We've supplied parts to toy brands for years from our own lines and toolroom, and I want us to make a complete product: a small folding quadcopter with a camera in the nose. It's for beginners and families who fly indoors or in a calm, dry garden and watch the picture on a phone. Plan on 100,000 a year and a factory cost of about 14 euros with the battery. Our people assemble by hand with small screwdrivers. Tooling is our money too, so I don't want more than two versions of anything that repeats at the four rotors.

Folded, with nothing taken off, it has to go in a pouch 180 x 170 x 70 mm. Ready to fly it should weigh no more than 160 g. I want 12 minutes of hover on a charge from a 3.7 V pack, and enough lift left for a set of clip-on guards (8 g) that we may sell later. The pack must come out without tools and charge from an ordinary micro-USB lead. With hands off the sticks it should hold its height and place. The pilot should be able to set the camera before take-off anywhere from level to at least 40 degrees down, and it should stay there.

It will be treated as a toy. It should take a hard landing of 15 N on one landing point, a 20 N sideways shove at a rotor when it's open, and a 15 N thumb on the camera. Propellers will break, so the owner must be able to change one at home with a small screwdriver.

The designer's answer:

**Twelve minutes asks for big, slow propellers**

The pieces come to 149 g, and the leads and the small parts on the boards to about 3 g more. That makes 152 g, which leaves 8 g below the limit. Each rotor then carries 0.152 x 9.81 / 4 = 0.37 N in hover. The ideal power for that falls as the propeller grows: 1.2 W at 134 mm across, but 2.5 W for a 65 mm propeller straight on a small motor. I take 134 mm. The rotor axes stand 164 mm apart across the craft and 146 mm along it, so neighbouring tip circles clear each other by 11 mm.

A bigger battery is the other way to the flight time. Doubling the 24 g cell brings the craft to 176 g, over the limit, so I stay with one cell of 1,200 mAh.

**Getting 300 mm of rotors into the pouch**

Open, the craft is about 299 x 281 mm over the turning blades. A rigid frame fails even without propellers, because its gear cases alone span 191 mm. The arms must fold.

Rear arms that swing straight back put their rotors at y = 95 mm. With the blades turned along the hull, the craft is then at least 227 mm long; turned across it, they are 218 mm wide. So the rear arms fold forward and the front arms rearward. They cannot all lie against the hull: at the full 129 degrees, the two rotor axes on one side would be under 3 mm apart. The rear pair goes in to 129 degrees and the front pair rests beside it at 95. With the blades turned along the hull, the folded craft is 153 x 147 x 61.5 mm.

Opposite corners are the same by a half turn, so two hands of arm, bowl and propeller serve all four.

**A hinge that takes landings**

Each arm is a flat box 14.6 mm wide and 6.9 mm high. It turns on a 5.4 mm post between two cheeks, with 0.1 mm of play above and below. The lower cheek and most of the post belong to the lower shell, the upper cheek and the post's top to the upper shell. One screw draws them together.

A 15 N landing acts 35.5 mm from the hinge, which makes 0.53 N m. Three ribs under each upper cheek carry it into beams across the deck. I estimate 35 MPa at the worst notch, against a yield of about 50 MPa for the shells' PC/ABS blend. Plain ABS yields at 42 MPa, and is more easily cracked at a notch by a fall on to a hard floor.

A 20 N shove at the rotor makes 20 x 0.047 = 0.94 N m. The arm's square heel meets a wall in the stub. At its corner, 7.3 mm off the hinge line, that is 130 N, and more if it bears nearer the post. A sprung tooth under the arm clicks over one ridge just short of open and another just short of stowed, so no loose lock is needed.

**Six to one in a pod that is also the leg**

Brushless motors would each need a three-phase drive. At 14 euros I choose brushed coreless motors of 8.5 x 20 mm, which need one transistor each. They run too fast for these propellers, so an 11-tooth pinion drives a 66-tooth wheel.

| At each rotor | Torque |
|---|---|
| Needed in hover (estimate, 5,300 rpm) | 4.2 mN m |
| Continuous: 1.1 x 6 x 0.9 | 6 mN m |
| Peak at the 5.6 A limit: 3.7 x 6 x 0.9 | 20 mN m |

At that hover speed a motor needs about 2.9 V at 1.34 A, or 3.9 W. Four take 15.6 W. With the camera, boards and leads I count 19 W. Four fifths of the cell is 1.2 x 3.7 x 0.8 = 3.55 Wh, which gives only 11.2 minutes. So the firmware brings the craft down when a tenth is left: 1.2 x 3.7 x 0.9 = 4.0 Wh gives 12.6 minutes, but wears the cell sooner.

The motor stands upright under the gears, and its sleeve becomes the leg, so there is no separate landing gear. Slots in the cover and bowl, with windows in the sleeve, let air reach the can. The 2 mm steel shaft runs in two ball bearings whose centres are 12 mm apart, with the wheel between them. Thrust passes from the shaft's flange through the wheel's hub and a washer to the upper bearing, which sits against a shoulder in the cover.

**Pack, boards and hands-off flight**

The pack slides in from the tail under the flight board and plugs in as it goes home. A hatch in the belly would add a door to make and fit. A thumb lifts the latch from below while a forefinger pulls a lip at the tail. The charging circuit and micro-USB socket are in the pack.

The flight board carries the processor, radio, inertial sensor, pressure sensor and motor switches. One more switch, in the motors' common return, stays closed only while the flight program keeps sending it pulses. It opens if the processor hangs, or if the program finds current in a motor that it has switched off. Foam over the pressure sensor keeps draughts off it, for height. An optical flow sensor looks through the belly, for position. A second board behind the nose sends the picture by Wi-Fi.

**A camera that stays where it is put**

A tilt motor costs money and nobody needs it before take-off. The camera's holder turns on two trunnions, and a 1 mm O-ring squeezed into a 0.8 mm gap on each side holds the angle. Lugs stop it at level and at 45 degrees down.

**Moulds, and what they ask of the shapes**

At 100,000 a year, with 200,000 of each hand of arm, the plastic pieces are injection moulded. The two shells are PC/ABS, for hard falls, and the rest of the structure is ABS. The window over the lamps is smoked PC, the feet TPE, the wheel acetal and the pinion PA6. Hull walls are 1.2 mm, stub walls 1.5 mm, and arm and battery walls 1.1 mm, with 0.6 to 1 degree of draft on most of them. The hull splits level with the arms' tops, so both shells draw straight. The rotor shaft is headed from wire, then ground. Motors, bearings, cell, connectors and screws are bought.

**Leads across a moving joint**

Two 0.8 mm leads run from each motor's base up a duct in the leg, along the arm, round the hinge post, and through a clip in the stub to a 6.5 A plug. Slack lies between post and clip. The camera's flat flex has a fold of slack for the tilt.

**Assembly and repair**

Each arm is built on the bench: bearings, motor with pinion, shaft with wheel, cover, two screws, foot. Camera, flow sensor, video board, visor, arms and flight board then drop into the lower shell from above. The upper shell closes over them on two pointed dowels and eight screws. There are 34 screws in two diameters. Small screwdrivers do for these, but the pinions and wheels are pressed on, which needs a hand press on the bench. One cross screw frees a propeller. Its cap moves to the new one with two more.

**Check against the brief**

- Pouch: met, 153 x 147 x 61.5 mm in 180 x 170 x 70 mm, with the blades turned along the hull.
- Mass: 152 g by estimate, against 160 g. That is too close to call; to be weighed, and the mouldings lightened if it is over.
- 12 minutes: 12.6 by calculation, with a tenth of the cell left at landing. The margin is thin, and an ageing cell will use it up; to be tested. If it falls short, the cell, its case and the hull's bay must grow within the mass limit.
- Guards: I estimate lift at 1.14 times the weight with the cell at 3.5 V, or 1.08 with 8 g more. To be tested; climb and steering will be weak late in a flight. This stays open: unless the craft flies safely with guards on, it needs stronger motors or less mass before they are sold.
- Pack without tools, micro-USB: met.
- Holding height and place: to be tested.
- Camera: range met, 0 to 45 degrees where at least 40 is asked. Whether the rings hold it in flight is to be tested.
- 15 N landing: 35 of about 50 MPa by estimate; to be tested. A half-metre fall on to a hard floor may still crack a stub, which can cut a child or let go of an arm in flight. The PC/ABS shells must be drop-tested before release.
- 20 N shove: to be tested at the heel and post.
- 15 N thumb: the holder stays under 20 MPa by calculation if both stop lugs bear. One alone would see about 35 of ABS's 42 MPa, before any notch effect, so the lugs' roots must be thickened. The nose walls and the holder's glued joint are to be tested.
- Propeller change: met, with one small screwdriver.
- Two versions at most: met, with two each of arm, bowl, propeller and motor, and one of all else.
- 14 euros: not costed. Bought parts, moulding and hand work must be priced before tools are ordered. Brushed motors, hand tilt, moulded hinges and shared pieces serve it.
- Caught rotor: firmware cuts the motors on a stall. With that alone, if the processor hung or a motor's transistor failed shorted, a rotor could drive on against a hand, or a jammed motor overheat. The common switch is there for both faults. It takes a little lift, and must be tried with both before release.

design.py (build123d, millimetres) builds the pieces and their assembly, and ends with product, the parts list, where each made piece names the folder of its shop programs. Its other words: bodies: what moves as one, the first standing still; joins: how the copies of a body hold; joints: a tree, each at 0 in the pose drawn; after: joints that move first; holds_by: the pair that keeps a setting, or hand, or load; stops: copies that meet at the end of a range; couples: gears, screws, belts and cables; followers: pushed along until they touch; cables: drawn only; order: each copy with the way it comes from, and how far; show: about six seconds of the product at work; comes_out: pulls right out; limbs: a latch, tab or flap that bends as part of its piece; yearly: how many are made in a year; spec: the ratings, loads, sizes and flows of such a product; drives: what moves each axis; tools: tool points with their payload; balances: it walks, flies, swims or balances; tolerances: datums, sizes and fits that matter, by piece. Part 1 of 3:

FILE: design.py
"""Folding camera quadcopter with four geared, brushed rotors. The nose points to -y; left is +x."""

import functools
import math

from build123d import *


# ---------------------------------------------------------------- sizes: axes
HINGE_X, HINGE_Y = 42, 48
STUB_ANGLE = 32  # stubs and open arms point this far off the x axis
ARM_LENGTH = 47  # hinge to rotor
FULL_FOLD = 129  # here a pod meets the hull
FRONT_FOLD, REAR_FOLD = 95, FULL_FOLD  # stowed, the rear pods lie against the hull and the front ones beside them
# name: (side in x, side in y, degrees that the arm stands folded, heading of the blades)
CORNERS = {
    "front left": (1, -1, 39, 151.5),
    "rear right": (-1, 1, 23, 121),
    "front right": (-1, -1, 30, 47),
    "rear left": (1, 1, 23, 47),
}
CAMERA_Y, CAMERA_Z, CAMERA_TILT = -59.4, 26.4, 45

# ---------------------------------------------------------------- sizes: mouldings and screws
WALL, THIN_WALL, RIB = 1.2, 1.1, 1.0  # shells; arms and battery; ribs
DRAFT, RIB_DRAFT = 1.0, 0.6
PLAY = 0.2  # between mouldings that move
LEAD_IN = 0.4  # chamfer on what is put together unseen
PILOT, PILOT_DEPTH, CLEARANCE, HEAD_ROOM, BOSS = 1.35, 4.6, 1.9, 3.6, 3.5  # for 1.7 mm tapping screws
SMALL_PILOT, SMALL_CLEARANCE, SMALL_HEAD_ROOM = 0.95, 1.4, 2.7  # for 1.2 mm tapping screws

# ---------------------------------------------------------------- sizes: hull
SPLIT = 35  # the shells meet here
SHOULDER_Y, SHOULDER_R, NOSE_R = -35, 50, 1.6
# rows of (z, half width, nose y, nose half width, tail y, tail radius)
WAIST = (SPLIT, 23.5, -64.5, 16.7, 67.5, 21)
CANOPY = [WAIST, (38.5, 23.1, -63.8, 16.5, 66.3, 20.7), (42, 20.7, -63.1, 16.1, 62.5, 18.5), (46, 14.5, -62.3, 13.5, 52, 12.5)]
TUB = [WAIST, (29, 23, -64.3, 15.6, 66.6, 20.6), (23, 21.7, -64.1, 13.6, 64.4, 19), (18, 19, -63.9, 11, 60.5, 16)]
DECK = [(-70, 40.1), (-45, 43.8), (-20, 45.2), (5, 45.5), (40, 44.2), (72, 39.5)]  # (y, z) along the centre line
DECK_CROWN = 2.2  # the deck falls this much at 30 from the centre line
BELLY = 18.5
CHIN = [(-70, 24.6), (-59, 20.1), (-44, BELLY)]  # (y, z): the belly rises to the nose
FLOOR = BELLY + WALL
VISOR_BACK = -62
LAMP_X, LAMP_Z, LAMP_Y = 12.75, 36.9, -57.1
BUTTON_Y, BUTTON_R, BUTTON_SLOT, BUTTON_NECK, BUTTON_ROOT = -27.7, 4.1, 0.7, 1.8, 6.5
NOTCH_HALF, NOTCH_TOP, NOTCH_R, NOTCH_BACK = 8.6, 33.7, 2.5, -51
BELLY_VENTS, BELLY_VENT_Y, BELLY_VENT_LENGTH = (6.6, 9, 11.4), -30, 9
GUIDES_Y, GUIDE_TOP = (-2, 24, 50), 30  # ribs that guide the battery
TABS_Y = (-8, 6, 20)  # ribs that locate one shell in the other
DOWEL, DOWEL_D, DOWEL_TIP, DOWEL_SOCKET_FLOOR, DOWEL_SOCKET_TOP = (20, GUIDES_Y[0]), 2, 29.5, 25, 34.5  # two pointed pins lead the upper shell
BEAMS_Y, BEAM_BOTTOM, KNEE_X, KNEE_BOTTOM, FLOOR_BEAM_TOP = (-41, -34, 35, 41), 39.3, 17.2, 36.5, 21.7  # frames between the stubs' roots
HOLD_DOWN_X, HOLD_DOWNS_Y, HOLD_DOWN_LENGTH, RAMP_HEIGHT, RAMP_ANGLE = 4, (23.5, 47), 7, 2.3, 30  # ribs over the battery

# ---------------------------------------------------------------- sizes: stubs and hinges (x runs outward from the hinge)
STUB_HALF, STUB_LENGTH, STUB_WALL = 7.9, 32, 1.5
STUB_BOTTOM, CHEEK, STUB_TOP, STUB_CHAMFER = 25.5, 27.9, 38.5, 1.0
STUB_OPENING = 17.5  # on the side to which its arm folds, a stub is open this far from the hinge
POST_D, POST_TOP = 5.4, 33.2
ROOT_SCREW, ROOT_TOP = (-15, -4.6), 33
CHEEK_RIB, CHEEK_RIBS = 1.5, [(-3.3, -22.5), (0, -25), (3.3, -26)]  # (y, inboard end) of the ribs that run from an upper cheek's tip into the hull
CLIP_X, CLIP_Y, CLIP_SLOT, CLIP_TOP = -21.7, 1.5, 1.5, 33  # a slotted rib pinches the motor leads
DETENT_IN, DETENT_OUT, DETENT_HEIGHT, DETENT_ANGLE = 5.2, 6.7, 0.7, 5.5
TONGUE_TIP, TONGUE_ROOT, TONGUE_HALF, TONGUE_THICKNESS, TONGUE_SLOT, TONGUE_BEND = 5.1, 17.8, 4, 1.7, 0.8, 3.6

# ---------------------------------------------------------------- sizes: arm and pod
ARM_HALF, ARM_HEEL = 7.3, 5  # the heel is the square corner that stops the open arm
ARM_BOTTOM, ARM_TOP = CHEEK + PLAY / 2, SPLIT - PLAY / 2
SEAM = ARM_BOTTOM + THIN_WALL
EYE_BORE, EYE_D, EYE_OPENING, LIP = POST_D + PLAY, 7.8, 5.5, 2.2
POD_A, POD_B, LOBE_R = 14.2, 12.9, 7
POD_TOP, POD_CHAMFER = 38.3, 1
COLLAR_D, COLLAR_TOP = 7.2, 40.5
# rows of (z, outboard end, inboard end, half width), from the rotor axis
BOWL = [(ARM_BOTTOM, POD_A - 0.1, 0.1 - POD_A, POD_B - 0.1), (24, 12.4, -13.9, 12.1), (19, 8, -13.6, 10.2), (15, 2.2, -13.2, 7.5), (12, -3.2, -12.8, 5), (9, -7, -12.4, 2.6)]
BOWL_VENTS = [(-8.2, 19, 23.5), (-5.9, 16.5, 22.5), (-3.6, 17.5, 21.5)]  # (x from the rotor axis, lower end, upper end)
VENT = 1.1
ARC_VENT_RADII, ARC_VENT_ANGLES, ARC_VENT_SPAN = (6.2, 9), (42, 112, 248, 318), 28
LOBE_VENT_X, LOBE_VENT_Y, LOBE_VENT_LENGTH = -10.6, 3.2, 6
LEG_D, FOOT_D, FOOT_HEIGHT = 10.7, 8.6, 3.8
DUCT_BOTTOM, SCREW_TUBE_D, SCREW_TUBE_BOTTOM = 7.5, 5.5, 24
FOOT_STEM, FOOT_BARB = 4, 5.4
SLEEVE_TOP, LEG_BORE, DUCT_HALF, DUCT_DEPTH = 30.5, 8.6, 0.95, 5.15
MOTOR_LAND, SLEEVE_POST = 1.2, 2.8  # widths of the lands that grip the motor, and of the post between the sleeve's windows
ARM_SCREW_X, ARM_SCREW_SEAT, POD_SCREW_X = 21, 29.1, ARM_LENGTH + 12.15

# ---------------------------------------------------------------- sizes: rotor drive
MODULE, PINION_TEETH, GEAR_TEETH, SHIFT, PRESSURE_ANGLE, DEDENDUM = 0.3, 11, 66, 0.35, 20, 1.45
RATIO = GEAR_TEETH / PINION_TEETH
MOTOR_X = ARM_LENGTH - MODULE * (PINION_TEETH + GEAR_TEETH) / 2
MOTOR_D, MOTOR_LENGTH, MOTOR_SHAFT_D, MOTOR_SHAFT_LENGTH, MOTOR_BASE = 8.5, 20, 1, 5, 11.5  # 8520 coreless motor
PINION_Z, PINION_WIDTH, GEAR_Z, GEAR_WIDTH, GEAR_HUB_D = 33, 3, 33.4, 2.2, 4.4
PINION_BORE, PINION_BORE_BAND = 0.95, 0.03  # a press fit on the motor's shaft, held to plus or minus this
BEARING_BORE, BEARING_D, BEARING_WIDTH = 2, 5, 2.5  # MR52ZZ
LOWER_BEARING, UPPER_BEARING = 25, 37
WASHER_D, WASHER_THICKNESS = 3.2, 0.3
END_FLOAT, LOWER_SEAT_TOP = 0.25, LOWER_BEARING + BEARING_WIDTH
SHAFT_D, SHAFT_BOTTOM, SHAFT_TOP, SHAFT_CHAMFER = BEARING_BORE, 23.5, 47, 0.3
FLANGE_D, FLANGE_BOTTOM, FLANGE_HEIGHT = 2.9, LOWER_SEAT_TOP + END_FLOAT, 0.8
HUB_BOTTOM, HUB_TOP = FLANGE_BOTTOM + FLANGE_HEIGHT, UPPER_BEARING - WASHER_THICKNESS
KNURL_D, KNURL_TOP = 2.1, 35.5  # the main gear's seat; the knurl's mean diameter
SHAFT_FLAT, FLAT_BOTTOM, DIMPLE_D, DIMPLE_DEPTH = 0.7, 43.8, 0.8, 0.55  # the flat lies this far from the axis
GRIP, CRUSH = 0.04, 0.1  # interference of press fits in plastic, and over the lands round a motor

# ---------------------------------------------------------------- sizes: propeller
# rows of (radius, leading edge y, trailing edge y, leading edge z, trailing edge z, thickness)
BLADE = [
    (5, 4, -3.8, 53.1, 49.9, 1.7),
    (13, 6.5, -7.6, 53.6, 49.1, 1.4),
    (22, 7.2, -9, 53.7, 48.8, 1.25),
    (33, 6.5, -8.9, 53.5, 49.1, 1.15),
    (46, 4.9, -8, 52.9, 49.4, 1.1),
    (58, 3.5, -7.1, 52, 49.6, 1.0),
    (68, 2.3, -6.4, 51.3, 49.6, 1.0),
]
BLADE_EDGE, BLADE_CAMBER, PROP_R, TIP_R = 0.6, 0.06, 67.2, 5.5
HUB_END, HUB_SIDE, HUB_END_FLAT, HUB_SIDE_FLAT, HUB_CORNER = 7.8, 6.7, 3.3, 4, 2.4  # an eight-sided hub
NECK_D, NECK_BOTTOM, NECK_TOP, HUB_WIDEST, HUB_RIM = 6.6, 41, 45.6, 49.4, 54.2
CAP_EAVES, CAP_TIP, CAP_WINDOW = 58.4, 61.5, 3.4
CROSS_SCREW_Z, CROSS_SCREW_Y, CAP_SCREW_Z, CAP_SCREW_Y = 45.2, 4.2, 51.8, 7.1
CAP_TAB_IN, CAP_TAB_HALF, CAP_TAB_BOTTOM = 2.8, 1.7, 50.3

# ---------------------------------------------------------------- sizes: camera
# rows of (y from the tilt axis, half width, half height)
HOLDER_FRONT = [(0, 7.7, 6.3), (-3, 7.55, 6.05), (-5.3, 6.9, 5.45), (-6.8, 5.5, 4.6)]
HOLDER_BACK = [(0, 7.7, 6.3), (2, 7.55, 6.1), (3.8, 7, 5.5), (5.2, 5.8, 4.5)]
HOLDER_WALL, LENS_RING_D, LENS_HOLE = 1.0, 8.3, 6.2
TRUNNION_D, TRUNNION_END, TRUNNION_COLLAR_D, O_RING_CORD, O_RING_GAP = 3, 10.3, 5, 1, 0.8  # O-ring 3 x 1
LUG_X, LUG_LENGTH, LUG_WIDTH, LUG_THICKNESS = 4.3, 9.6, 2.2, 1.9
SENSOR, SENSOR_HALF_DEPTH, FLEX_WIDTH, FLEX_NOTCH = 8, 1.5, 6, 0.6
SENSOR_RIB_Z, SENSOR_PLAY = 2.2, 0.03

# ---------------------------------------------------------------- sizes: battery
CASE_HALF, CASE_FRONT, CASE_BOTTOM, CASE_RIM, CASE_CHAMFER = 16.5, -11, FLOOR + 0.1, 31.4, 1.2
CASE_TOP = CASE_RIM + THIN_WALL
CELL_WIDTH, CELL_LENGTH, CELL_THICKNESS, CELL_FRONT, CELL_BOTTOM, RAIL_X = 30, 50, 8.5, 2, 22.3, 11.8
LATCH_ROOT, LATCH_TIP, LATCH_HALF, LATCH_THICKNESS, LATCH_BEND, LATCH_STOP_Y = 42, 57.8, 10, 1.5, 4.3, 57
BARB_X, BARB_Y, BARB_HEIGHT, BARB_WIDTH = 7, 56, 0.8, 2
THUMB_HALF, THUMB_RIBS = 3.5, [(52.4, 0.9), (54.5, 0.9), (56.6, 2.1)]  # (y, height below the belly)
PULL_HALF, PULL_END, PULL_TOP, PULL_R = 9, 73.5, 34.4, 3
PLUG_HALF, PLUG_HEIGHT, BLADE_X, USB_Y, USB_WIDTH = 5, 2.6, 2.5, -5.6, 7.5
CONTACT_Z, CONTACT_BLADE, CONTACT_FREE = CASE_RIM - PLUG_HEIGHT / 2, 0.6, 0.3  # the blades' level and thickness, and the free gap of the twin leaves that pinch each

# ---------------------------------------------------------------- sizes: boards
BOARD = 1.0
FLIGHT_Z, FLIGHT_HALF, FLIGHT_FRONT, FLIGHT_BACK, EAR_R = 33.4, 17.5, -38, 22, 2.6
FLIGHT_TOP = FLIGHT_Z + BOARD
FLIGHT_SCREW_X, FLIGHT_SCREWS_Y, BOARD_HOLE = 18.8, (-17, 13), 2
FLIGHT_SCREWS = [(side * FLIGHT_SCREW_X, y) for side in (1, -1) for y in FLIGHT_SCREWS_Y]
MOTOR_SOCKET_X, MOTOR_MOUTH_Y = 11.5, {-1: -17, 1: 21.5}  # Molex Pico-Lock, 2 mm pitch
SIGNAL_SOCKET_X, SIGNAL_MOUTH_Y = 12.3, -37.5  # JST GH, 1.25 mm pitch
MOTOR_PITCH, SIGNAL_PITCH, MOTOR_SOCKET_HEIGHT, SIGNAL_SOCKET_HEIGHT, PLUG_OUT = 2, 1.25, 2, 4.25, 2.4
POWER_SOCKET_BACK, POWER_PIN_Y, POWER_PIN_HOLE = -16.5, -14, 1.5
SWITCH_Y, SWITCH_BODY, SWITCH_HEIGHT, SWITCH_TRAVEL, STEM_GAP = BUTTON_Y - 2, 1.8, 2.5, 0.2, 0.25
BAROMETER, FOAM, FOAM_THICKNESS, FOAM_CORNER, FOAM_SQUEEZE = (0, 7.5), 6, 4, 0.8, 1
COMMON_SWITCH, COMMON_SWITCH_SIZE, COMMON_SWITCH_HEIGHT = (0, -8), 3.3, 1  # it cuts all four motors
VIDEO_Z, VIDEO_FRONT, VIDEO_STEP, VIDEO_BACK, VIDEO_NECK, VIDEO_HALF = 24.8, -49.3, -40, -19, 9.4, 18.3
VIDEO_SCREWS, VIDEO_MOUTH_Y = [(15.6, -21.7), (-15.6, -21.7)], -37.4
FLEX_MOUTH_Y, FLEX_HEIGHT, TAIL_WIDTH, TAIL_THICKNESS, TAIL_IN, TAIL_OUT = -45.7, 0.8, 12.5, 0.3, 3.5, 2  # 24-way flex, 0.5 mm pitch
FLOW_Y, FLOW_Z, FLOW_LEFT, FLOW_RIGHT, FLOW_HALF, FLOW_LENS = -30, 22, 5, -15.3, 6, 4.4
MOTOR_WIRE, SIGNAL_WIRE, AERIAL_Y = 0.8, 0.5, FLIGHT_BACK - 1.6


# ================================================================ features used by many pieces
def slope(degrees):
    return math.tan(math.radians(degrees))


def turned(profile, at=(0, 0), mode=Mode.ADD):
    """Revolves (r, z) points about the vertical through at."""
    with BuildSketch(Plane.XZ) as section:
        Polygon(*profile, align=None)
    return revolve(Pos(*at) * section.sketch, Axis((*at, 0), (0, 0, 1)), mode=mode)


def post(at, d, tip, root, draft=RIB_DRAFT, mode=Mode.ADD):
    """A round boss or cored hole: d across at the height tip, and wider by its draft at the height root."""
    return turned([(0, tip), (d / 2, tip), (d / 2 + abs(root - tip) * slope(draft), root), (0, root)], at, mode)


def rib_plan(xs, ys, z, more=0.0):
    with BuildSketch(Plane.XY.offset(z)) as plan:
        with Locations((sum(xs) / 2, sum(ys) / 2)):
            Rectangle(abs(xs[1] - xs[0]) + 2 * more, abs(ys[1] - ys[0]) + 2 * more)
    return plan.sketch


def rib(xs, ys, tip, root, draft=RIB_DRAFT, mode=Mode.ADD):
    """A rib or pocket that spans xs and ys at the height tip, and is wider by its draft at the height root."""
    return loft([rib_plan(xs, ys, tip), rib_plan(xs, ys, root, abs(root - tip) * slope(draft))], ruled=True, mode=mode)


def ramped_rib(tip_xs, tip_ys, tip, xs, ys, full, root):
    """A rib with a lead-in: it grows from its tip to span xs and ys at the height full, and by its draft from there on."""
    lean = slope(RIB_DRAFT)
    return loft([rib_plan(tip_xs, tip_ys, tip), rib_plan(xs, ys, full, abs(full - tip) * lean), rib_plan(xs, ys, root, abs(root - tip) * lean)], ruled=True)


def block(xs, ys, zs, mode=Mode.ADD):
    with Locations((sum(xs) / 2, sum(ys) / 2, sum(zs) / 2)):
        return Box(abs(xs[1] - xs[0]), abs(ys[1] - ys[0]), abs(zs[1] - zs[0]), mode=mode)


def pin(start, end, d, mode=Mode.ADD):
    """A cylinder from one point to another."""
    way = Vector(end) - Vector(start)
    with Locations(Plane(start, z_dir=way).location):
        return Cylinder(d / 2, way.length, align=(Align.CENTER, Align.CENTER, Align.MIN), mode=mode)


def both_sides(shape):
    return [shape, shape.mirror(Plane.YZ)]


def walled(rows, wall, signs):
    """Rows whose sizes are moved inward by wall, square to the surface. signs: +1 where a size shrinks, -1 where it grows, 0 where it stays."""
    out = []
    for k, row in enumerate(rows):
        before, after = rows[max(k - 1, 0)], rows[min(k + 1, len(rows) - 1)]
        lean = [math.hypot(1, (b - a) / (after[0] - before[0])) for a, b in zip(before, after)]
        out.append([row[0], *(v - sign * wall * f for v, sign, f in zip(row[1:], signs, lean[1:]))])
    return out


# ================================================================ hull
def hull_plan(z, half, nose, nose_half, tail, tail_r):
    with BuildSketch(Plane.XY.offset(z)) as plan:
        with BuildLine():
            corners = [(-nose_half, nose), (nose_half, nose), (half, SHOULDER_Y), (half, tail), (-half, tail), (-half, SHOULDER_Y)]
            FilletPolyline(*corners, radius=[NOSE_R, NOSE_R, SHOULDER_R, tail_r, tail_r, SHOULDER_R], close=True)
        make_face()
    return plan.sketch


def hull_plans(rows, wall, past):
    """The hull's outlines, wall inside the skin; a room reaches past the split."""
    rows = walled(rows, wall, (1, -1, 1, 1, 1))
    rows[0][0] += past if wall else 0
    return [hull_plan(*row) for row in rows]


@functools.cache
def canopy(wall=0.0):
    """The body above the split: rounded shoulders under a crowned deck."""
    with BuildPart() as body:
        loft(hull_plans(CANOPY, wall, -0.5))
        for y, z in DECK:
            top = z - wall
            with BuildSketch(Plane.XZ.offset(-y)):
                with BuildLine():
                    ThreePointArc((-30, top - DECK_CROWN), (0, top), (30, top - DECK_CROWN))
                    Polyline((30, top - DECK_CROWN), (30, BELLY), (-30, BELLY), (-30, top - DECK_CROWN))
                make_face()
        loft(mode=Mode.INTERSECT)
    return body.part


@functools.cache
def tub(wall=0.0):
    """The body below the split."""
    chin = [(y, z + wall) for y, z in CHIN]
    with BuildPart() as body:
        loft(hull_plans(TUB, wall, 0.5))
        with BuildSketch(Plane.YZ):
            with BuildLine():
                Spline(*chin, tangents=[(1, -0.5), (1, 0)])
                Polyline(chin[-1], (80, BELLY + wall), (80, 40), (chin[0][0], 40), chin[0])
            make_face()
        extrude(amount=40, both=True, mode=Mode.INTERSECT)
    return body.part


def hinge(side_x, side_y, folded=0):
    """An arm's frame: the origin under its hinge, x along the arm. At folded = 0 it is the stub's frame."""
    heading = math.degrees(math.atan2(side_y * slope(STUB_ANGLE - folded), side_x))
    return Location((side_x * HINGE_X, side_y * HINGE_Y, 0), (0, 0, heading))


def at_stubs(front, rear=None):
    """Four copies of a stub's feature, which is drawn for an arm that folds toward +y."""
    rear = front if rear is None else rear
    return [*both_sides(hinge(1, -1) * front), *both_sides(hinge(1, 1) * rear.mirror(Plane.XZ))]


def stub_plan(z, inset=0.0, longer=0.0):
    with BuildSketch(Plane.XY.offset(z)) as plan:
        Circle(STUB_HALF - inset)
        Rectangle(STUB_LENGTH + longer, 2 * (STUB_HALF - inset), align=(Align.MAX, Align.CENTER))
    return plan.sketch


@functools.cache
def stub_cover(wall=0.0):
    """A stub's upper cheek, or the room under it."""
    lean = (STUB_TOP - STUB_CHAMFER - SPLIT) * slope(2 * DRAFT)
    with BuildPart() as cover:
        if wall:
            loft([stub_plan(SPLIT - 0.5, wall + 0.1, 1), stub_plan(STUB_TOP - wall, wall + 0.25, 1)], ruled=True)
        else:
            loft([stub_plan(SPLIT), stub_plan(STUB_TOP - STUB_CHAMFER, lean), stub_plan(STUB_TOP, lean + STUB_CHAMFER)], ruled=True)
    return cover.part


@functools.cache
def stub_trough():
    lean = (SPLIT - STUB_BOTTOM) * slope(DRAFT)
    with BuildPart() as trough:
        loft([stub_plan(STUB_BOTTOM, lean + 0.6), stub_plan(STUB_BOTTOM + 0.6, lean), stub_plan(SPLIT)], ruled=True)
    return trough.part


@functools.cache
def stub_channel(share=1.0):
    """The room in a stub, inside this share of its walls."""
    half = STUB_HALF - share * STUB_WALL - 0.15
    with BuildPart() as channel:
        rib((-STUB_LENGTH - 1, 0), (-half, half), STUB_BOTTOM + share * STUB_WALL, SPLIT + 1, DRAFT)
        block((-STUB_HALF - 1, 1), (-STUB_HALF, STUB_HALF), (STUB_BOTTOM, CHEEK), Mode.SUBTRACT)
    return channel.part


@functools.cache
def fork():
    """The gap between a stub's cheeks. The wall on -y stops the open arm."""
    with BuildPart() as gap:
        rib((-ARM_HEEL, 10), (-10, 10), CHEEK, SPLIT + 1)
        rib((-STUB_OPENING, 0), (0, 9.5), CHEEK, SPLIT + 1)
    return gap.part


@functools.cache
def detent_track(fold):
    """The groove in a lower cheek in which the arm's detent runs, with one ridge that presses the open arm against its stop and one that keeps it stowed."""
    floor, over = CHEEK - DETENT_HEIGHT, 13
    with BuildPart() as track:
        with BuildSketch(Plane.XZ.rotated((0, 0, -over))):
            Polygon((DETENT_IN - 0.3, floor), (DETENT_OUT + 0.25, floor), (DETENT_OUT + 0.25, CHEEK + 0.1), (DETENT_IN - 0.3, CHEEK + 0.1), align=None)
        revolve(axis=Axis.Z, revolution_arc=FULL_FOLD + 2 * over)
        for angle in (DETENT_ANGLE, fold - DETENT_ANGLE):
            with BuildSketch(Plane.YZ.rotated((0, 0, angle)).offset(DETENT_IN - 1)):
                Polygon((-DETENT_HEIGHT - 0.3, floor - 0.2), (DETENT_HEIGHT + 0.3, floor - 0.2), (0.1, CHEEK), (-0.1, CHEEK), align=None)
            extrude(amount=4, mode=Mode.SUBTRACT)
    return track.part


@functools.cache
def camera_notch():
    """The opening in the nose and chin."""
    lean = (CAMERA_Z - BELLY + 1) * slope(RIB_DRAFT), (NOTCH_TOP - CAMERA_Z) * slope(RIB_DRAFT)
    with BuildPart() as notch:
        with BuildSketch(Plane.XZ.offset(70)) as face:
            Polygon((-NOTCH_HALF - lean[0], BELLY - 1), (NOTCH_HALF + lean[0], BELLY - 1), (NOTCH_HALF - lean[1], NOTCH_TOP), (-NOTCH_HALF + lean[1], NOTCH_TOP), align=None)
            fillet(face.vertices().group_by(Axis.Y)[-1], NOTCH_R)
        extrude(amount=-30)
        rib((-20, 20), (-72, NOTCH_BACK - 0.15), NOTCH_TOP + 1, BELLY - 2, mode=Mode.INTERSECT)
    return notch.part


@functools.cache
def bay_mouth():
    """The opening in the tail that the battery fills."""
    with BuildPart() as mouth:
        rib((-CASE_HALF - PLAY, CASE_HALF + PLAY), (48, 75), FLOOR, SPLIT + 1)
    return mouth.part


@functools.cache
def lower_fittings():
    """Bosses and ribs that stand in the tub."""
    guide = CASE_HALF + 0.35
    with BuildPart() as half:
        for y in FLIGHT_SCREWS_Y:
            post((FLIGHT_SCREW_X, y), BOSS, FLIGHT_Z, BELLY)
            rib((FLIGHT_SCREW_X, 25), (y - WALL / 2, y + WALL / 2), FLIGHT_Z - 1, BELLY)
        for y in GUIDES_Y:
            rib((guide, 25), (y - WALL / 2, y + WALL / 2), GUIDE_TOP, BELLY)
        for y in BEAMS_Y:  # knees under the stubs; one pair also carries the video board
            rib((KNEE_X, 25), (y - WALL / 2, y + WALL / 2), VIDEO_Z if VIDEO_STEP < y < VIDEO_BACK else STUB_BOTTOM + STUB_WALL, BELLY)
        rib((-1, 25), (BEAMS_Y[0] - WALL / 2, BEAMS_Y[0] + WALL / 2), FLOOR_BEAM_TOP, BELLY)
        post(DOWEL, DOWEL_D + 2 * THIN_WALL + 0.2, DOWEL_SOCKET_TOP, BELLY)
        rib((DOWEL[0], 25), (DOWEL[1] - THIN_WALL, DOWEL[1] + THIN_WALL), DOWEL_SOCKET_TOP - 0.5, BELLY)
        rib((8, 13), (CASE_FRONT - WALL - 0.08, CASE_FRONT - 0.08), 26, BELLY)  # the battery's stop
        post(VIDEO_SCREWS[0], BOSS, VIDEO_Z, BELLY)
        rib((6.5, 6.5 + WALL), (NOTCH_BACK + 0.5, VIDEO_FRONT + 2.5), VIDEO_Z, BELLY)  # rest for the video board
        rib((NOTCH_HALF - 1, NOTCH_HALF + WALL), (-66, NOTCH_BACK + 1), CAMERA_Z - 0.4, BELLY)  # carries the trunnion
    with BuildPart() as fittings:
        add(both_sides(half.part))
        rib((-NOTCH_HALF, NOTCH_HALF), (NOTCH_BACK - 1, NOTCH_BACK + 1.05), CAMERA_Z - LUG_THICKNESS / 2, BELLY)  # the level camera's stop
        rib((-PLUG_HALF, PLUG_HALF), (POWER_SOCKET_BACK - WALL - 0.1, POWER_SOCKET_BACK - 0.1), FLIGHT_Z, BELLY)  # backs the battery socket
        for x in (FLOW_LEFT - WALL, FLOW_RIGHT):
            rib((x, x + WALL), (FLOW_Y - FLOW_HALF + 1, FLOW_Y + FLOW_HALF - 1), FLOW_Z, BELLY)
    return fittings.part


@functools.cache
def root_tube():
    with BuildPart() as tube:
        post(ROOT_SCREW, HEAD_ROOM + 2 * RIB + 0.1, ROOT_TOP, STUB_BOTTOM + 0.3)
    return tube.part


@functools.cache
def root_counterbore():
    with BuildPart() as hole:
        post(ROOT_SCREW, HEAD_ROOM, ROOT_TOP - THIN_WALL, STUB_BOTTOM - 1)
    return hole.part


@functools.cache
def lead_clip():
    """Keeps a motor's leads low in the stub while the upper shell is put on."""
    xs, near, far = (CLIP_X - THIN_WALL / 2, CLIP_X + THIN_WALL / 2), CLIP_Y - CLIP_SLOT / 2 - 0.05, CLIP_Y + CLIP_SLOT / 2 + 0.05
    with BuildPart() as clip:
        ramped_rib(xs, (near - 2.2, near - LEAD_IN), CLIP_TOP, xs, (near - 2.2, near), CLIP_TOP - 1, STUB_BOTTOM + 1)
        ramped_rib(xs, (far + LEAD_IN, STUB_HALF - 1), CLIP_TOP, xs, (far, STUB_HALF - 1), CLIP_TOP - 1, STUB_BOTTOM + 1)
    return clip.part


@functools.cache
def make_lower_shell():
    with BuildPart() as hinge_post:
        turned([(0, CHEEK - 0.5), (POST_D / 2, CHEEK - 0.5), (POST_D / 2 - 0.08, POST_TOP - 0.3), (POST_D / 2 - 0.38, POST_TOP), (0, POST_TOP)])
    with BuildPart() as stub_holes:
        post((0, 0), PILOT, POST_TOP - PILOT_DEPTH, POST_TOP + 1, 0)
        add(root_counterbore())
        post(ROOT_SCREW, CLEARANCE, ROOT_TOP + 1, ROOT_TOP - 2, 0)
    with BuildPart() as room:
        add(tub(WALL))
        add(at_stubs(stub_channel() - root_tube()))
        add(lower_fittings(), mode=Mode.SUBTRACT)
    with BuildPart() as shell:
        add(tub())
        add(at_stubs(stub_trough()))
        add(room.part, mode=Mode.SUBTRACT)
        add([*at_stubs(fork()), camera_notch()], mode=Mode.SUBTRACT)
        add(bay_mouth() - lower_fittings(), mode=Mode.SUBTRACT)
        add([*at_stubs(hinge_post.part), *at_stubs(lead_clip())])
        add([*at_stubs(detent_track(FRONT_FOLD), detent_track(REAR_FOLD)), *at_stubs(stub_holes.part)], mode=Mode.SUBTRACT)
        with BuildPart(mode=Mode.SUBTRACT):
            for at in FLIGHT_SCREWS:
                post(at, PILOT, FLIGHT_Z - PILOT_DEPTH, FLIGHT_Z + 1, 0)
            for at in VIDEO_SCREWS:
                post(at, PILOT, VIDEO_Z - PILOT_DEPTH, VIDEO_Z + 1, 0)
            bore, floor, top = (DOWEL_D + PLAY) / 2, DOWEL_SOCKET_FLOOR, DOWEL_SOCKET_TOP
            for side in (1, -1):
                turned([(0, floor), (bore - 0.09, floor), (bore, top - LEAD_IN), (bore + LEAD_IN, top), (0, top)], (side * DOWEL[0], DOWEL[1]))
            pin((-TRUNNION_END - 0.5, CAMERA_Y, CAMERA_Z), (TRUNNION_END + 0.5, CAMERA_Y, CAMERA_Z), TRUNNION_D + PLAY)
            # belly: flow sensor's window, vents, the latch's windows and its thumb slot
            with BuildSketch(Plane.XY.offset(BELLY - 1)):
                with Locations((0, FLOW_Y)):
                    Circle(FLOW_LENS / 2 + 0.1)
                with Locations(*[(side * x, BELLY_VENT_Y) for side in (1, -1) for x in BELLY_VENTS]):
                    SlotOverall(BELLY_VENT_LENGTH, VENT, rotation=90)
                with Locations((BARB_X, BARB_Y + 2 * PLAY), (-BARB_X, BARB_Y + 2 * PLAY)):
                    Rectangle(BARB_WIDTH + 1, 3.4, align=(Align.CENTER, Align.MAX))
                with Locations((0, BARB_Y + 3)):
                    SlotOverall(20, 2 * (THUMB_HALF + 2 * PLAY), rotation=90)
            extrude(amount=WALL + 1.5)
    return shell.part


def deck_height(y):
    """The height of the deck on the centre line."""
    return max(point.Z for point, _ in canopy().find_intersection_points(Axis((0, y, 0), (0, 0, 1))))


@functools.cache
def nose_cut():
    """All that lies in front of the upper shell."""
    with BuildPart() as cut:
        with BuildSketch(Plane.YZ):
            Polygon((-120, 0), (VISOR_BACK + SPLIT * slope(DRAFT), 0), (VISOR_BACK - SPLIT * slope(DRAFT), 2 * SPLIT), (-120, 2 * SPLIT), align=None)
        extrude(amount=100, both=True)
    return cut.part


@functools.cache
def hinge_recess():
    with BuildPart() as recess:
        post((0, 0), HEAD_ROOM - 0.1, POST_TOP + THIN_WALL, STUB_TOP + 1)
    return recess.part


def foam_seat(top):
    """A square tube under the deck, to whose end the barometer's foam is stuck."""
    (x, y), half, end = BAROMETER, FOAM / 2, FLIGHT_TOP + FOAM_THICKNESS - FOAM_SQUEEZE
    with BuildPart() as seat:
        rib((x - half, x + half), (y - half, y + half), end, top)
        rib((x - half + WALL, x + half - WALL), (y - half + WALL, y + half - WALL), top, end, mode=Mode.SUBTRACT)
    return seat.part


def deck_beams(top):
    """Arched ribs under the deck, which carry a landing from one stub to the other."""
    with BuildPart() as beams:
        for y in BEAMS_Y:
            rib((-25, 25), (y - THIN_WALL / 2, y + THIN_WALL / 2), KNEE_BOTTOM, top)
        with BuildSketch(Plane.XZ):
            Polygon((-KNEE_X - 2, KNEE_BOTTOM), (KNEE_X + 2, KNEE_BOTTOM), (KNEE_X, BEAM_BOTTOM), (-KNEE_X, BEAM_BOTTOM), align=None)
        extrude(amount=HINGE_Y, both=True, mode=Mode.SUBTRACT)
    return beams.part


@functools.cache
def make_upper_shell():
    top = 47
    tilt = math.radians(CAMERA_TILT)
    lug_y = CAMERA_Y + LUG_LENGTH * math.cos(tilt) - LUG_THICKNESS / 2 * math.sin(tilt)
    lug_z = CAMERA_Z + LUG_LENGTH * math.sin(tilt) + LUG_THICKNESS / 2 * math.cos(tilt)
    inside = WAIST[1] - WALL
    with BuildPart() as half:
        xs, ys = (NOTCH_HALF + 0.05, NOTCH_HALF + WALL + 0.2), (CAMERA_Y - 2.2, CAMERA_Y + 2.2)
        ramped_rib((xs[0] + LEAD_IN, xs[1]), ys, CAMERA_Z + 0.4, xs, ys, CAMERA_Z + 1.3, top)  # slides past the O-ring and holds the trunnion down
        rib((LUG_X - WALL / 2, LUG_X + WALL / 2), (lug_y - 1.5, lug_y + 1.5), lug_z, top)  # the tilted camera's stop
        for y in HOLD_DOWNS_Y:  # these ribs lead the battery in and hold it down
            xs, end, tip = (HOLD_DOWN_X, HOLD_DOWN_X + WALL), y + HOLD_DOWN_LENGTH, CASE_TOP + PLAY
            ramped_rib(xs, (y, end), tip, xs, (y, end + RAMP_HEIGHT / slope(RAMP_ANGLE)), tip + RAMP_HEIGHT, top)
        for y in TABS_Y:
            xs, ys = (inside - 2, inside - 0.25), (y - RIB / 2, y + RIB / 2)
            ramped_rib((xs[0], xs[1] - 2 * LEAD_IN), ys, SPLIT - 2, xs, ys, SPLIT - 0.8, SPLIT + 1)
            rib((xs[0], inside + 2), ys, SPLIT, top)
        r = DOWEL_D / 2
        turned([(0, DOWEL_TIP), (r - 0.55, DOWEL_TIP), (r - 0.04, DOWEL_TIP + 1.2), (r, SPLIT), (r + 0.12, top), (0, top)], DOWEL)
    with BuildPart() as fittings:
        add(both_sides(half.part))
        post((0, SWITCH_Y), 2, FLIGHT_TOP + SWITCH_HEIGHT + STEM_GAP, top)  # the button's stem
        add([foam_seat(top), deck_beams(top)])
    with BuildPart() as stub_bosses:
        r, nose = (POST_D - 0.05) / 2, 1.5 * LEAD_IN
        turned([(0, POST_TOP), (r - nose, POST_TOP), (r, POST_TOP + nose), (r + 0.05, STUB_TOP - 0.5), (0, STUB_TOP - 0.5)])
        rib((-WALL / 2, WALL / 2), (0.9 - STUB_HALF, STUB_HALF - 0.9), SPLIT, STUB_TOP - 0.8)
        post(ROOT_SCREW, BOSS, ROOT_TOP, STUB_TOP - 0.8)
        rib((ROOT_SCREW[0] - 1.2, ROOT_SCREW[0] + 1.2), (ROOT_SCREW[1], -STUB_HALF + 0.9), SPLIT, STUB_TOP - 0.8)
    with BuildPart() as stub_holes:
        add(hinge_recess())
        post((0, 0), CLEARANCE, POST_TOP - 1, POST_TOP + 2, 0)
        post(ROOT_SCREW, PILOT, STUB_TOP - 0.9, ROOT_TOP - 1, 0)
    with BuildPart() as cheek_ribs:  # they carry a landing from the cheek's tip to the deck's beams
        for y, start in CHEEK_RIBS:
            rib((start, STUB_HALF), (y - CHEEK_RIB / 2, y + CHEEK_RIB / 2), SPLIT, top)
    with BuildPart() as room:
        add(canopy(WALL))
        add(at_stubs(stub_cover(STUB_WALL)))
        add(at_stubs(cheek_ribs.part), mode=Mode.SUBTRACT)
        add(fittings.part, mode=Mode.SUBTRACT)
    with BuildPart() as shell:
        add(canopy())
        add(at_stubs(stub_cover()))
        add([room.part, nose_cut()], mode=Mode.SUBTRACT)
        add(split(fittings.part, Plane.XY.offset(SPLIT), Keep.BOTTOM, mode=Mode.PRIVATE))
        add(at_stubs(stub_bosses.part))
        add(at_stubs(stub_holes.part), mode=Mode.SUBTRACT)
        pin((-TRUNNION_END - 0.5, CAMERA_Y, CAMERA_Z), (TRUNNION_END + 0.5, CAMERA_Y, CAMERA_Z), TRUNNION_D + PLAY, Mode.SUBTRACT)
        # the power button is a tongue of the deck, with the power sign sunk into it
        deck = deck_height(BUTTON_Y)
        with BuildSketch(Plane.XY.offset(deck - 2.5).shift_origin((0, BUTTON_Y, deck - 2.5))):
            Circle(BUTTON_R + BUTTON_SLOT)
            Rectangle(2 * (BUTTON_NECK + BUTTON_SLOT), BUTTON_ROOT, align=(Align.CENTER, Align.MIN))
            Circle(BUTTON_R, mode=Mode.SUBTRACT)
            Rectangle(2 * BUTTON_NECK, BUTTON_ROOT + 1, align=(Align.CENTER, Align.MIN), mode=Mode.SUBTRACT)
        extrude(amount=4, mode=Mode.SUBTRACT)
        with BuildSketch(Plane((0, BUTTON_Y, deck - 0.25), (1, 0, 0), (0, deck_height(BUTTON_Y - 1) - deck, 1))):
            Circle(2.7)
            Circle(2.1, mode=Mode.SUBTRACT)
            Rectangle(2.4, 3, align=(Align.CENTER, Align.MIN), mode=Mode.SUBTRACT)
            with Locations((0, 1.3)):
                Rectangle(0.6, 3.4)
        extrude(amount=1, mode=Mode.SUBTRACT)
    return shell.part


@functools.cache
def make_visor():
    """The smoked window across the nose, with a socket for each lamp."""
    with BuildPart() as visor:
        add(canopy())
        add(nose_cut(), mode=Mode.INTERSECT)
        for side in (1, -1):
            mouth = Plane((side * LAMP_X, LAMP_Y - 1, LAMP_Z), (1, 0, 0), (0, -1, 0))
            with Locations(mouth.location):
                Cone(2.6, 2.65, 4.5, align=(Align.CENTER, Align.CENTER, Align.MIN))
                Cylinder(1.53, 4.4, align=(Align.CENTER, Align.CENTER, Align.MIN), mode=Mode.SUBTRACT)
    return visor.part


# ================================================================ arms
def arm_plan(z, inset=0.0):
    with BuildSketch(Plane.XY.offset(z)) as plan:
        Circle(ARM_HALF - inset)
        Rectangle(ARM_LENGTH - 5, 2 * (ARM_HALF - inset), align=(Align.MIN, Align.CENTER))
        Rectangle(ARM_HEEL - inset, ARM_HALF - inset, align=(Align.MAX, Align.MAX))
    return plan.sketch


def pod_plan(z, inset=0.0):
    """The pear-shaped gear case: an ellipse round the wheel that flows into a lobe over the motor."""
    a, b, r = POD_A - inset, POD_B - inset, LOBE_R - inset
    leave, meet = math.radians(131), math.radians(103)
    on_case = Vector(ARM_LENGTH + a * math.cos(leave), b * math.sin(leave))
    on_lobe = Vector(MOTOR_X + r * math.cos(meet), r * math.sin(meet))
    ways = [(-a * math.sin(leave), b * math.cos(leave)), (-math.sin(meet), math.cos(meet))]
    with BuildSketch(Plane.XY.offset(z)) as plan:
        with BuildLine():
            case = Edge.make_ellipse(a, b, Plane((ARM_LENGTH, 0, 0)), -math.degrees(leave), math.degrees(leave))
            flank = Spline(on_case, on_lobe, tangents=ways)
            add([case, flank.mirror(Plane.XZ)])
            ThreePointArc(on_lobe, (MOTOR_X - r, 0), (on_lobe.X, -on_lobe.Y))
        make_face()
    return plan.sketch


@functools.cache
def arm_room(wall=THIN_WALL):
    """The channel in the arm and the room in the gear case."""
    with BuildPart() as room:
        loft([arm_plan(SEAM - 0.5, wall), arm_plan(ARM_TOP - wall, wall + 0.09)], ruled=True)
        loft([pod_plan(SEAM - 0.5, wall), pod_plan(POD_TOP - wall - 0.6, wall + 0.14), pod_plan(POD_TOP - wall, wall + 0.7)], ruled=True)
    return room.part


@functools.cache
def eye_opening():
    """The side of the eye by which the motor leads leave the arm."""
    with BuildPart() as opening:
        rib((-9, EYE_OPENING), (0, 9), ARM_TOP - THIN_WALL, SEAM - 0.5)
        rib((-8.5, 0), (-3.6, 1), ARM_TOP - THIN_WALL, SEAM - 0.5)
    return opening.part


@functools.cache
def make_arm_a():
    """The arm's top with the gear case's cover; this hand folds toward +y."""
    rotor, roof = (ARM_LENGTH, 0), POD_TOP - THIN_WALL
    arm_lean, pod_lean = (ARM_TOP - SEAM) * slope(DRAFT), (POD_TOP - SEAM) * slope(DRAFT)
    with BuildPart() as arm:
        loft([arm_plan(SEAM), arm_plan(ARM_TOP - 0.4, arm_lean), arm_plan(ARM_TOP, arm_lean + 0.4)], ruled=True)
        loft([pod_plan(SEAM), pod_plan(POD_TOP - POD_CHAMFER, pod_lean), pod_plan(POD_TOP, pod_lean + POD_CHAMFER)], ruled=True)
        add([arm_room(), eye_opening()], mode=Mode.SUBTRACT)
        post((0, 0), EYE_D, SEAM, ARM_TOP - 0.5)
        for side in (1, -1):  # these ribs carry a landing past the eye's open side
            rib((3, 12), (side * 1.2, side * (1.2 + THIN_WALL)), ARM_BOTTOM + TONGUE_THICKNESS + 1, ARM_TOP - 0.5)
        post((ARM_SCREW_X, 0), BOSS - 0.5, ARM_SCREW_SEAT + THIN_WALL, ARM_TOP - 0.5)
        post((POD_SCREW_X, 0), BOSS - 0.2, SEAM, roof + 0.05)
        for side in (1, -1):  # these ribs keep the motor down
            rib((MOTOR_X - 3.5, MOTOR_X - 3.5 + THIN_WALL), (side * 1.5, side * 3.8), MOTOR_BASE + MOTOR_LENGTH + PLAY, roof + 0.5)
        post(rotor, COLLAR_D, COLLAR_TOP, POD_TOP - 0.5, DRAFT)
        post(rotor, COLLAR_D, UPPER_BEARING - 0.4, roof + 0.5, DRAFT)
        with BuildPart(mode=Mode.SUBTRACT):
            turned([(0, SEAM), (EYE_BORE / 2 + 0.05, SEAM), (EYE_BORE / 2, ARM_TOP - LEAD_IN), (EYE_BORE / 2 + LEAD_IN, ARM_TOP), (0, ARM_TOP)])
            post((ARM_SCREW_X, 0), SMALL_PILOT, ARM_TOP - THIN_WALL, SEAM, 0)
            post((POD_SCREW_X, 0), PILOT, SEAM + 6, SEAM, 0)
            seat, shoulder = (BEARING_D - GRIP) / 2, UPPER_BEARING + BEARING_WIDTH
            turned([(0, UPPER_BEARING - 0.4), (seat + 0.3, UPPER_BEARING - 0.4), (seat, UPPER_BEARING), (seat, shoulder), (2.05, shoulder), (2.05, COLLAR_TOP), (0, COLLAR_TOP)], rotor)
            # cooling slots
            with BuildSketch(Plane.XY.offset(roof - 0.3)):
                for r in ARC_VENT_RADII:
                    for angle in ARC_VENT_ANGLES:
                        SlotArc(Edge.make_circle(r, Plane((*rotor, 0)), angle - ARC_VENT_SPAN / 2, angle + ARC_VENT_SPAN / 2), VENT - 0.1)
                with Locations((ARM_LENGTH + LOBE_VENT_X, LOBE_VENT_Y), (ARM_LENGTH + LOBE_VENT_X, -LOBE_VENT_Y)):
                    SlotOverall(LOBE_VENT_LENGTH, VENT + 0.1)
            extrude(amount=2)
        # the fine groove round the cover
        extrude(pod_plan(POD_TOP - 0.2, 1.7) - pod_plan(POD_TOP - 0.2, 2.1), 1, dir=(0, 0, 1), mode=Mode.SUBTRACT)
    return arm.part


def make_arm_b():
    with BuildPart() as arm:
        add(mirror(make_arm_a(), Plane.XZ, mode=Mode.PRIVATE))
    return arm.part


@functools.cache
def bowl(wall=0.0):
    """The bowl under the gear case, which leans into the leg."""
    rows = walled(BOWL, wall, (1, -1, 1))
    if wall:
        rows[0] = [SEAM + 0.5, POD_A - wall, wall - POD_A, POD_B - wall]
        rows = rows[:-1]
    with BuildPart() as body:
        for z, outboard, inboard, half in rows:
            with BuildSketch(Plane.XY.offset(z)):
                with Locations((ARM_LENGTH + (outboard + inboard) / 2, 0)):
                    Ellipse((outboard - inboard) / 2, half)
        loft()
    return body.part


@functools.cache
def leg_bore(more=0.0):
    """The motor's sleeve with the duct for its leads."""
    with BuildPart() as bore:
        post((MOTOR_X, 0), LEG_BORE + 2 * more, FOOT_HEIGHT + THIN_WALL - more, SLEEVE_TOP + 1, 0.55)
        rib((MOTOR_X - DUCT_DEPTH - more, MOTOR_X), (-DUCT_HALF - more, DUCT_HALF + more), DUCT_BOTTOM + THIN_WALL - more, SLEEVE_TOP + 1, 0.55)
    return bore.part


@functools.cache
def bowl_screw_pockets():
    """Room for the two screw heads under the arm."""
    with BuildPart() as pockets:
        post((ARM_SCREW_X, 0), SMALL_HEAD_ROOM, ARM_SCREW_SEAT, ARM_BOTTOM - 1, 0)
        post((POD_SCREW_X, 0), HEAD_ROOM, ARM_BOTTOM - 0.1, BOWL[-1][0])
    return pockets.part


def tongue_plan(z, root, more=0.0):
    """The detent's tongue from its tip to root, grown by more."""
    with BuildSketch(Plane.XY.offset(z)) as plan:
        with Locations((root, 0)):
            Rectangle(root - TONGUE_TIP + more, 2 * (TONGUE_HALF + more), align=(Align.MAX, Align.CENTER))
        fillet(plan.vertices().group_by(Axis.X)[0], 0.9 + more)
    return plan.sketch


def bowl_vents(side):
    with BuildPart() as vents:
        with BuildSketch(Plane.XZ.offset(-side * 5.4)):
            for x, low, high in BOWL_VENTS:
                with Locations((ARM_LENGTH + x, (low + high) / 2)):
                    SlotOverall(high - low, VENT, rotation=90)
        extrude(amount=-side * 14)
    return vents.part

@functools.cache
def make_bowl_a():
    """The arm's floor with its detent tongue, the bowl and the leg."""
    rotor, motor, bottom = (ARM_LENGTH, 0), (MOTOR_X, 0), BOWL[-1][0]
    with BuildPart() as standing:  # sleeve, bearing boss and ribs
        post(motor, LEG_D + 0.3, SLEEVE_TOP, bottom - 1)
        for side in (1, -1):  # two windows bare the motor to the air that passes from the cover's slots to the bowl's vents
            rib((MOTOR_X + 0.4, MOTOR_X + 8), (side * (SLEEVE_POST / 2 + 0.25), side * 8), bottom - 1, SLEEVE_TOP, mode=Mode.SUBTRACT)
        post(rotor, COLLAR_D, LOWER_SEAT_TOP, bottom - 1)
        post((POD_SCREW_X, 0), SCREW_TUBE_D, SEAM, bottom - 1)
        rib((MOTOR_X, ARM_LENGTH), (-WALL / 2, WALL / 2), LOWER_SEAT_TOP - 0.5, bottom - 1)
        rib((ARM_LENGTH, POD_SCREW_X), (-RIB / 2, RIB / 2), LOWER_BEARING, bottom - 1)
        rib((MOTOR_X - DUCT_DEPTH - RIB - 0.25, MOTOR_X), (-DUCT_HALF - RIB - 0.25, DUCT_HALF + RIB + 0.25), SLEEVE_TOP, ARM_BOTTOM + 0.5)
        for side in (1, -1):
            for x, y in ((ARM_LENGTH - 1.2, 9.6), (ARM_LENGTH + 7, 8.2)):
                rib((x, x + RIB), (side * y, side * 14), SEAM + 1.2, bottom - 1)
    with BuildPart() as lugs:  # these ribs stand proud of the seam and centre the cover
        add(standing.part)
        extrude(pod_plan(SEAM, THIN_WALL + 0.08), 2, dir=(0, 0, 1), mode=Mode.INTERSECT)
    with BuildPart() as lip:  # it locates the arm's top, and stiffens the floor round the eye and the tongue
        outside, inside, lean = THIN_WALL + 0.1, 2 * THIN_WALL + 0.1, LIP * slope(DRAFT)
        loft([arm_plan(SEAM, outside), arm_plan(SEAM + LIP, outside + lean)], ruled=True)
        rib((2.5, ARM_LENGTH), (inside - ARM_HALF, ARM_HALF - inside), SEAM, SEAM + LIP, DRAFT, Mode.SUBTRACT)
        post((0, 0), EYE_D + PLAY, SEAM, SEAM + LIP, 2 * DRAFT, Mode.SUBTRACT)
        block((MOTOR_X - 6, ARM_LENGTH), (-ARM_HALF, ARM_HALF), (SEAM, ARM_TOP), Mode.SUBTRACT)
    with BuildPart() as crush_rib:  # it grips the motor, and its foot is the motor's stop
        seat = (MOTOR_D - CRUSH) / 2
        rib((seat - 0.1, seat + 0.7), (-MOTOR_LAND / 2, MOTOR_LAND / 2), SLEEVE_TOP - 0.3, MOTOR_BASE - 0.5)
        turned([(0, 0), (seat, 0), (seat, SLEEVE_TOP - 1.5), (seat + 0.6, SLEEVE_TOP), (0, SLEEVE_TOP)], mode=Mode.SUBTRACT)
        rib((3, seat + 0.7), (-MOTOR_LAND / 2 - 0.25, MOTOR_LAND / 2 + 0.25), MOTOR_BASE, FOOT_HEIGHT + 0.5)
    crush_ribs = [Location((*motor, 0), (0, 0, angle)) * crush_rib.part for angle in (0, 120, 240)]
    with BuildPart() as pod:
        extrude(arm_plan(ARM_BOTTOM) + pod_plan(ARM_BOTTOM), THIN_WALL, dir=(0, 0, 1))
        add(bowl())
        lean = (ARM_BOTTOM - FOOT_HEIGHT) * slope(RIB_DRAFT)
        turned([(0, FOOT_HEIGHT), (LEG_D / 2 - 0.6, FOOT_HEIGHT), (LEG_D / 2, FOOT_HEIGHT + 0.8), (LEG_D / 2 + lean, ARM_BOTTOM), (0, ARM_BOTTOM)], motor)
        rib((MOTOR_X - DUCT_DEPTH - RIB, MOTOR_X), (-DUCT_HALF - RIB, DUCT_HALF + RIB), DUCT_BOTTOM, ARM_BOTTOM)
        post((POD_SCREW_X, 0), SCREW_TUBE_D, SCREW_TUBE_BOTTOM, SEAM)
        add(bowl(THIN_WALL) - standing.part, mode=Mode.SUBTRACT)
        add(lugs.part)
        extrude(tongue_plan(SEAM, ARM_SCREW_X + 1), TONGUE_THICKNESS - THIN_WALL)
        post((ARM_SCREW_X, 0), SMALL_HEAD_ROOM + 2 * THIN_WALL, ARM_SCREW_SEAT + THIN_WALL, SEAM - 0.5, DRAFT)
        add(lip.part)
        add([leg_bore() - crush_ribs, bowl_screw_pockets(), bowl_vents(1), bowl_vents(-1)], mode=Mode.SUBTRACT)
        seat = (BEARING_D - GRIP) / 2
        turned([(0, 17), (2, 17), (2.1, LOWER_BEARING), (seat, LOWER_BEARING), (seat, LOWER_SEAT_TOP - 0.3), (seat + 0.3, LOWER_SEAT_TOP), (0, LOWER_SEAT_TOP)], rotor, Mode.SUBTRACT)
        post(motor, FOOT_STEM, FOOT_HEIGHT, FOOT_HEIGHT + 2, 0, Mode.SUBTRACT)
        with BuildSketch(Plane.XY.offset(ARM_BOTTOM - 0.5)):
            Circle(EYE_BORE / 2 + 0.05)
            with Locations((ARM_SCREW_X, 0)):
                Circle(SMALL_CLEARANCE / 2)
            with Locations((POD_SCREW_X, 0)):
                Circle(CLEARANCE / 2)
        extrude(amount=4, mode=Mode.SUBTRACT)
        extrude(tongue_plan(ARM_BOTTOM, TONGUE_ROOT, TONGUE_SLOT) - tongue_plan(ARM_BOTTOM, TONGUE_ROOT), 3, dir=(0, 0, 1), mode=Mode.SUBTRACT)
        with BuildSketch(Plane.YZ.offset(DETENT_IN)):  # the detent's tooth
            Polygon((-DETENT_HEIGHT - 0.1, ARM_BOTTOM), (-0.1, ARM_BOTTOM - DETENT_HEIGHT), (0.1, ARM_BOTTOM - DETENT_HEIGHT), (DETENT_HEIGHT + 0.1, ARM_BOTTOM), align=None)
        extrude(amount=DETENT_OUT - DETENT_IN)
    return pod.part


def make_bowl_b():
    with BuildPart() as pod:
        add(mirror(make_bowl_a(), Plane.XZ, mode=Mode.PRIVATE))
    return pod.part


def make_foot():
    """The square-backed barb on its stem springs out above the leg's floor."""
    r, stem, floor = FOOT_D / 2, (FOOT_STEM + 0.2) / 2, FOOT_HEIGHT + THIN_WALL
    barb, top = FOOT_BARB / 2, floor + 2.2
    with BuildPart() as foot:
        turned([(0, 0), (r - 0.15, 0), (r, FOOT_HEIGHT), (stem, FOOT_HEIGHT), (stem, floor), (barb, floor), (barb, floor + 0.6), (stem - 0.5, top), (0, top)])
        fillet(foot.edges().filter_by(GeomType.CIRCLE).sort_by(Axis.Z)[0], 1)
    return foot.part


# ================================================================ rotor drive
def tooth_outline(z, count, shift, backlash):
    """Involute teeth; the first stands on +x."""
    pressure = math.radians(PRESSURE_ANGLE)
    pitch = MODULE * count / 2
    base, tip, root = pitch * math.cos(pressure), pitch + MODULE * (1 + shift), pitch - MODULE * (DEDENDUM - shift)
    thickness = MODULE * (math.pi / 2 + 2 * shift * math.tan(pressure)) - backlash
    start = max(base, root)

    def flank(r, tooth, side):
        roll = math.acos(min(base / r, 1))
        half = thickness / (2 * pitch) + math.tan(pressure) - pressure - math.tan(roll) + roll
        angle = 2 * math.pi * tooth / count + side * half
        return r * math.cos(angle), r * math.sin(angle)

    edges = []
    for k in range(count):
        edges += [Edge.make_three_point_arc(*(flank(r, k, side) for r in (start, (start + tip) / 2, tip))) for side in (-1, 1)]
        edges.append(Edge.make_line(flank(tip, k, -1), flank(tip, k, 1)))
        edges.append(Edge.make_line(flank(root, k, 1), flank(root, k + 1, -1)))
        if root < base:
            edges += [Edge.make_line(flank(root, k, side), flank(base, k, side)) for side in (-1, 1)]
    return Pos(0, 0, z) * Face(Wire.combine(edges)[0])


@functools.cache
def make_main_gear():
    hub, bore, rim, top = GEAR_HUB_D / 2, (KNURL_D - GRIP) / 2, 8.3, GEAR_Z + GEAR_WIDTH
    with BuildPart() as gear:
        extrude(tooth_outline(GEAR_Z, GEAR_TEETH, -SHIFT, 0.07), GEAR_WIDTH, dir=(0, 0, 1))
        post((0, 0), 2 * rim, GEAR_Z + 0.6, GEAR_Z, 5, Mode.SUBTRACT)
        post((0, 0), 2 * rim, top - 0.6, top, 5, Mode.SUBTRACT)
        turned([(0, HUB_BOTTOM), (hub - 0.1, HUB_BOTTOM), (hub, GEAR_Z + 1), (hub - 0.04, HUB_TOP), (0, HUB_TOP)])
        turned([(0, HUB_BOTTOM), (bore + 0.15, HUB_BOTTOM), (bore, HUB_BOTTOM + LEAD_IN), (bore, HUB_TOP), (0, HUB_TOP)], mode=Mode.SUBTRACT)
        with BuildSketch(Plane.XY.offset(GEAR_Z)):
            with PolarLocations(5.5, 6):
                Circle(1.9)
        extrude(amount=GEAR_WIDTH, mode=Mode.SUBTRACT)
    return gear.part


@functools.cache
def make_pinion():
    bore, top = PINION_BORE / 2, PINION_Z + PINION_WIDTH
    with BuildPart() as pinion:
        extrude(tooth_outline(PINION_Z, PINION_TEETH, SHIFT, 0.03), PINION_WIDTH, dir=(0, 0, 1))
        turned([(0, PINION_Z), (bore + 0.15, PINION_Z), (bore, PINION_Z + 0.3), (bore, top), (0, top)], mode=Mode.SUBTRACT)
    return pinion.part


SHAFT_PROFILE = [
    (0, SHAFT_BOTTOM),
    (SHAFT_D / 2 - SHAFT_CHAMFER, SHAFT_BOTTOM),
    (SHAFT_D / 2, SHAFT_BOTTOM + SHAFT_CHAMFER),
    (SHAFT_D / 2, FLANGE_BOTTOM),
    (FLANGE_D / 2, FLANGE_BOTTOM),
    (FLANGE_D / 2, HUB_BOTTOM),
    (KNURL_D / 2, HUB_BOTTOM),
    (KNURL_D / 2, KNURL_TOP),
    (SHAFT_D / 2, KNURL_TOP + SHAFT_CHAMFER),
    (SHAFT_D / 2, SHAFT_TOP - SHAFT_CHAMFER),
    (SHAFT_D / 2 - SHAFT_CHAMFER, SHAFT_TOP),
    (0, SHAFT_TOP),
]


def make_rotor_shaft():
    """The main gear is pressed over the knurl on to the flange, which takes the thrust. The flat clocks the propeller, whose screw enters the dimple."""
    r, apex = DIMPLE_D / 2, DIMPLE_DEPTH - SHAFT_FLAT
    with BuildPart() as shaft:
        turned(SHAFT_PROFILE)
        block((-SHAFT_D, SHAFT_D), (-SHAFT_D, -SHAFT_FLAT), (FLAT_BOTTOM, SHAFT_TOP), Mode.SUBTRACT)
        with BuildSketch(Plane.XY.offset(CROSS_SCREW_Z)):
            Polygon((0, -SHAFT_D), (r, -SHAFT_D), (r, apex - r / slope(59)), (0, apex), align=None)
        revolve(axis=Axis((0, 0, CROSS_SCREW_Z), (0, 1, 0)), mode=Mode.SUBTRACT)
    return shaft.part


def make_bearing_outer():
    r, w = BEARING_D / 2, BEARING_WIDTH
    with BuildPart() as ring:
        turned([(1.55, 0.2), (2.05, 0.2), (2.05, 0), (r - 0.1, 0), (r, 0.1), (r, w - 0.1), (r - 0.1, w), (2.05, w), (2.05, w - 0.2), (1.55, w - 0.2)])
    return ring.part


def make_bearing_inner():
    with BuildPart() as ring:
        turned([(BEARING_BORE / 2, 0), (1.5, 0), (1.5, BEARING_WIDTH), (BEARING_BORE / 2, BEARING_WIDTH)])
    return ring.part


def make_thrust_washer():
    with BuildPart() as washer:
        turned([(1.05, 0), (WASHER_D / 2, 0), (WASHER_D / 2, WASHER_THICKNESS), (1.05, WASHER_THICKNESS)])
    return washer.part


def make_motor_can():
    r, top = MOTOR_D / 2, MOTOR_LENGTH
    with BuildPart() as can:
        turned([(0, 0), (r - 0.2, 0), (r, 0.2), (r, top - 0.4), (r - 0.4, top), (1.4, top), (1.4, top + 0.5), (0.55, top + 0.5), (0.55, 2), (0, 2)])
    return can.part


def make_motor_rotor():
    """Only the shaft is drawn, without the coil or the knurl on its end"""
    with BuildPart() as rotor:
        post((0, 0), MOTOR_SHAFT_D, MOTOR_LENGTH + MOTOR_SHAFT_LENGTH, 2.05, 0)
    return rotor.part
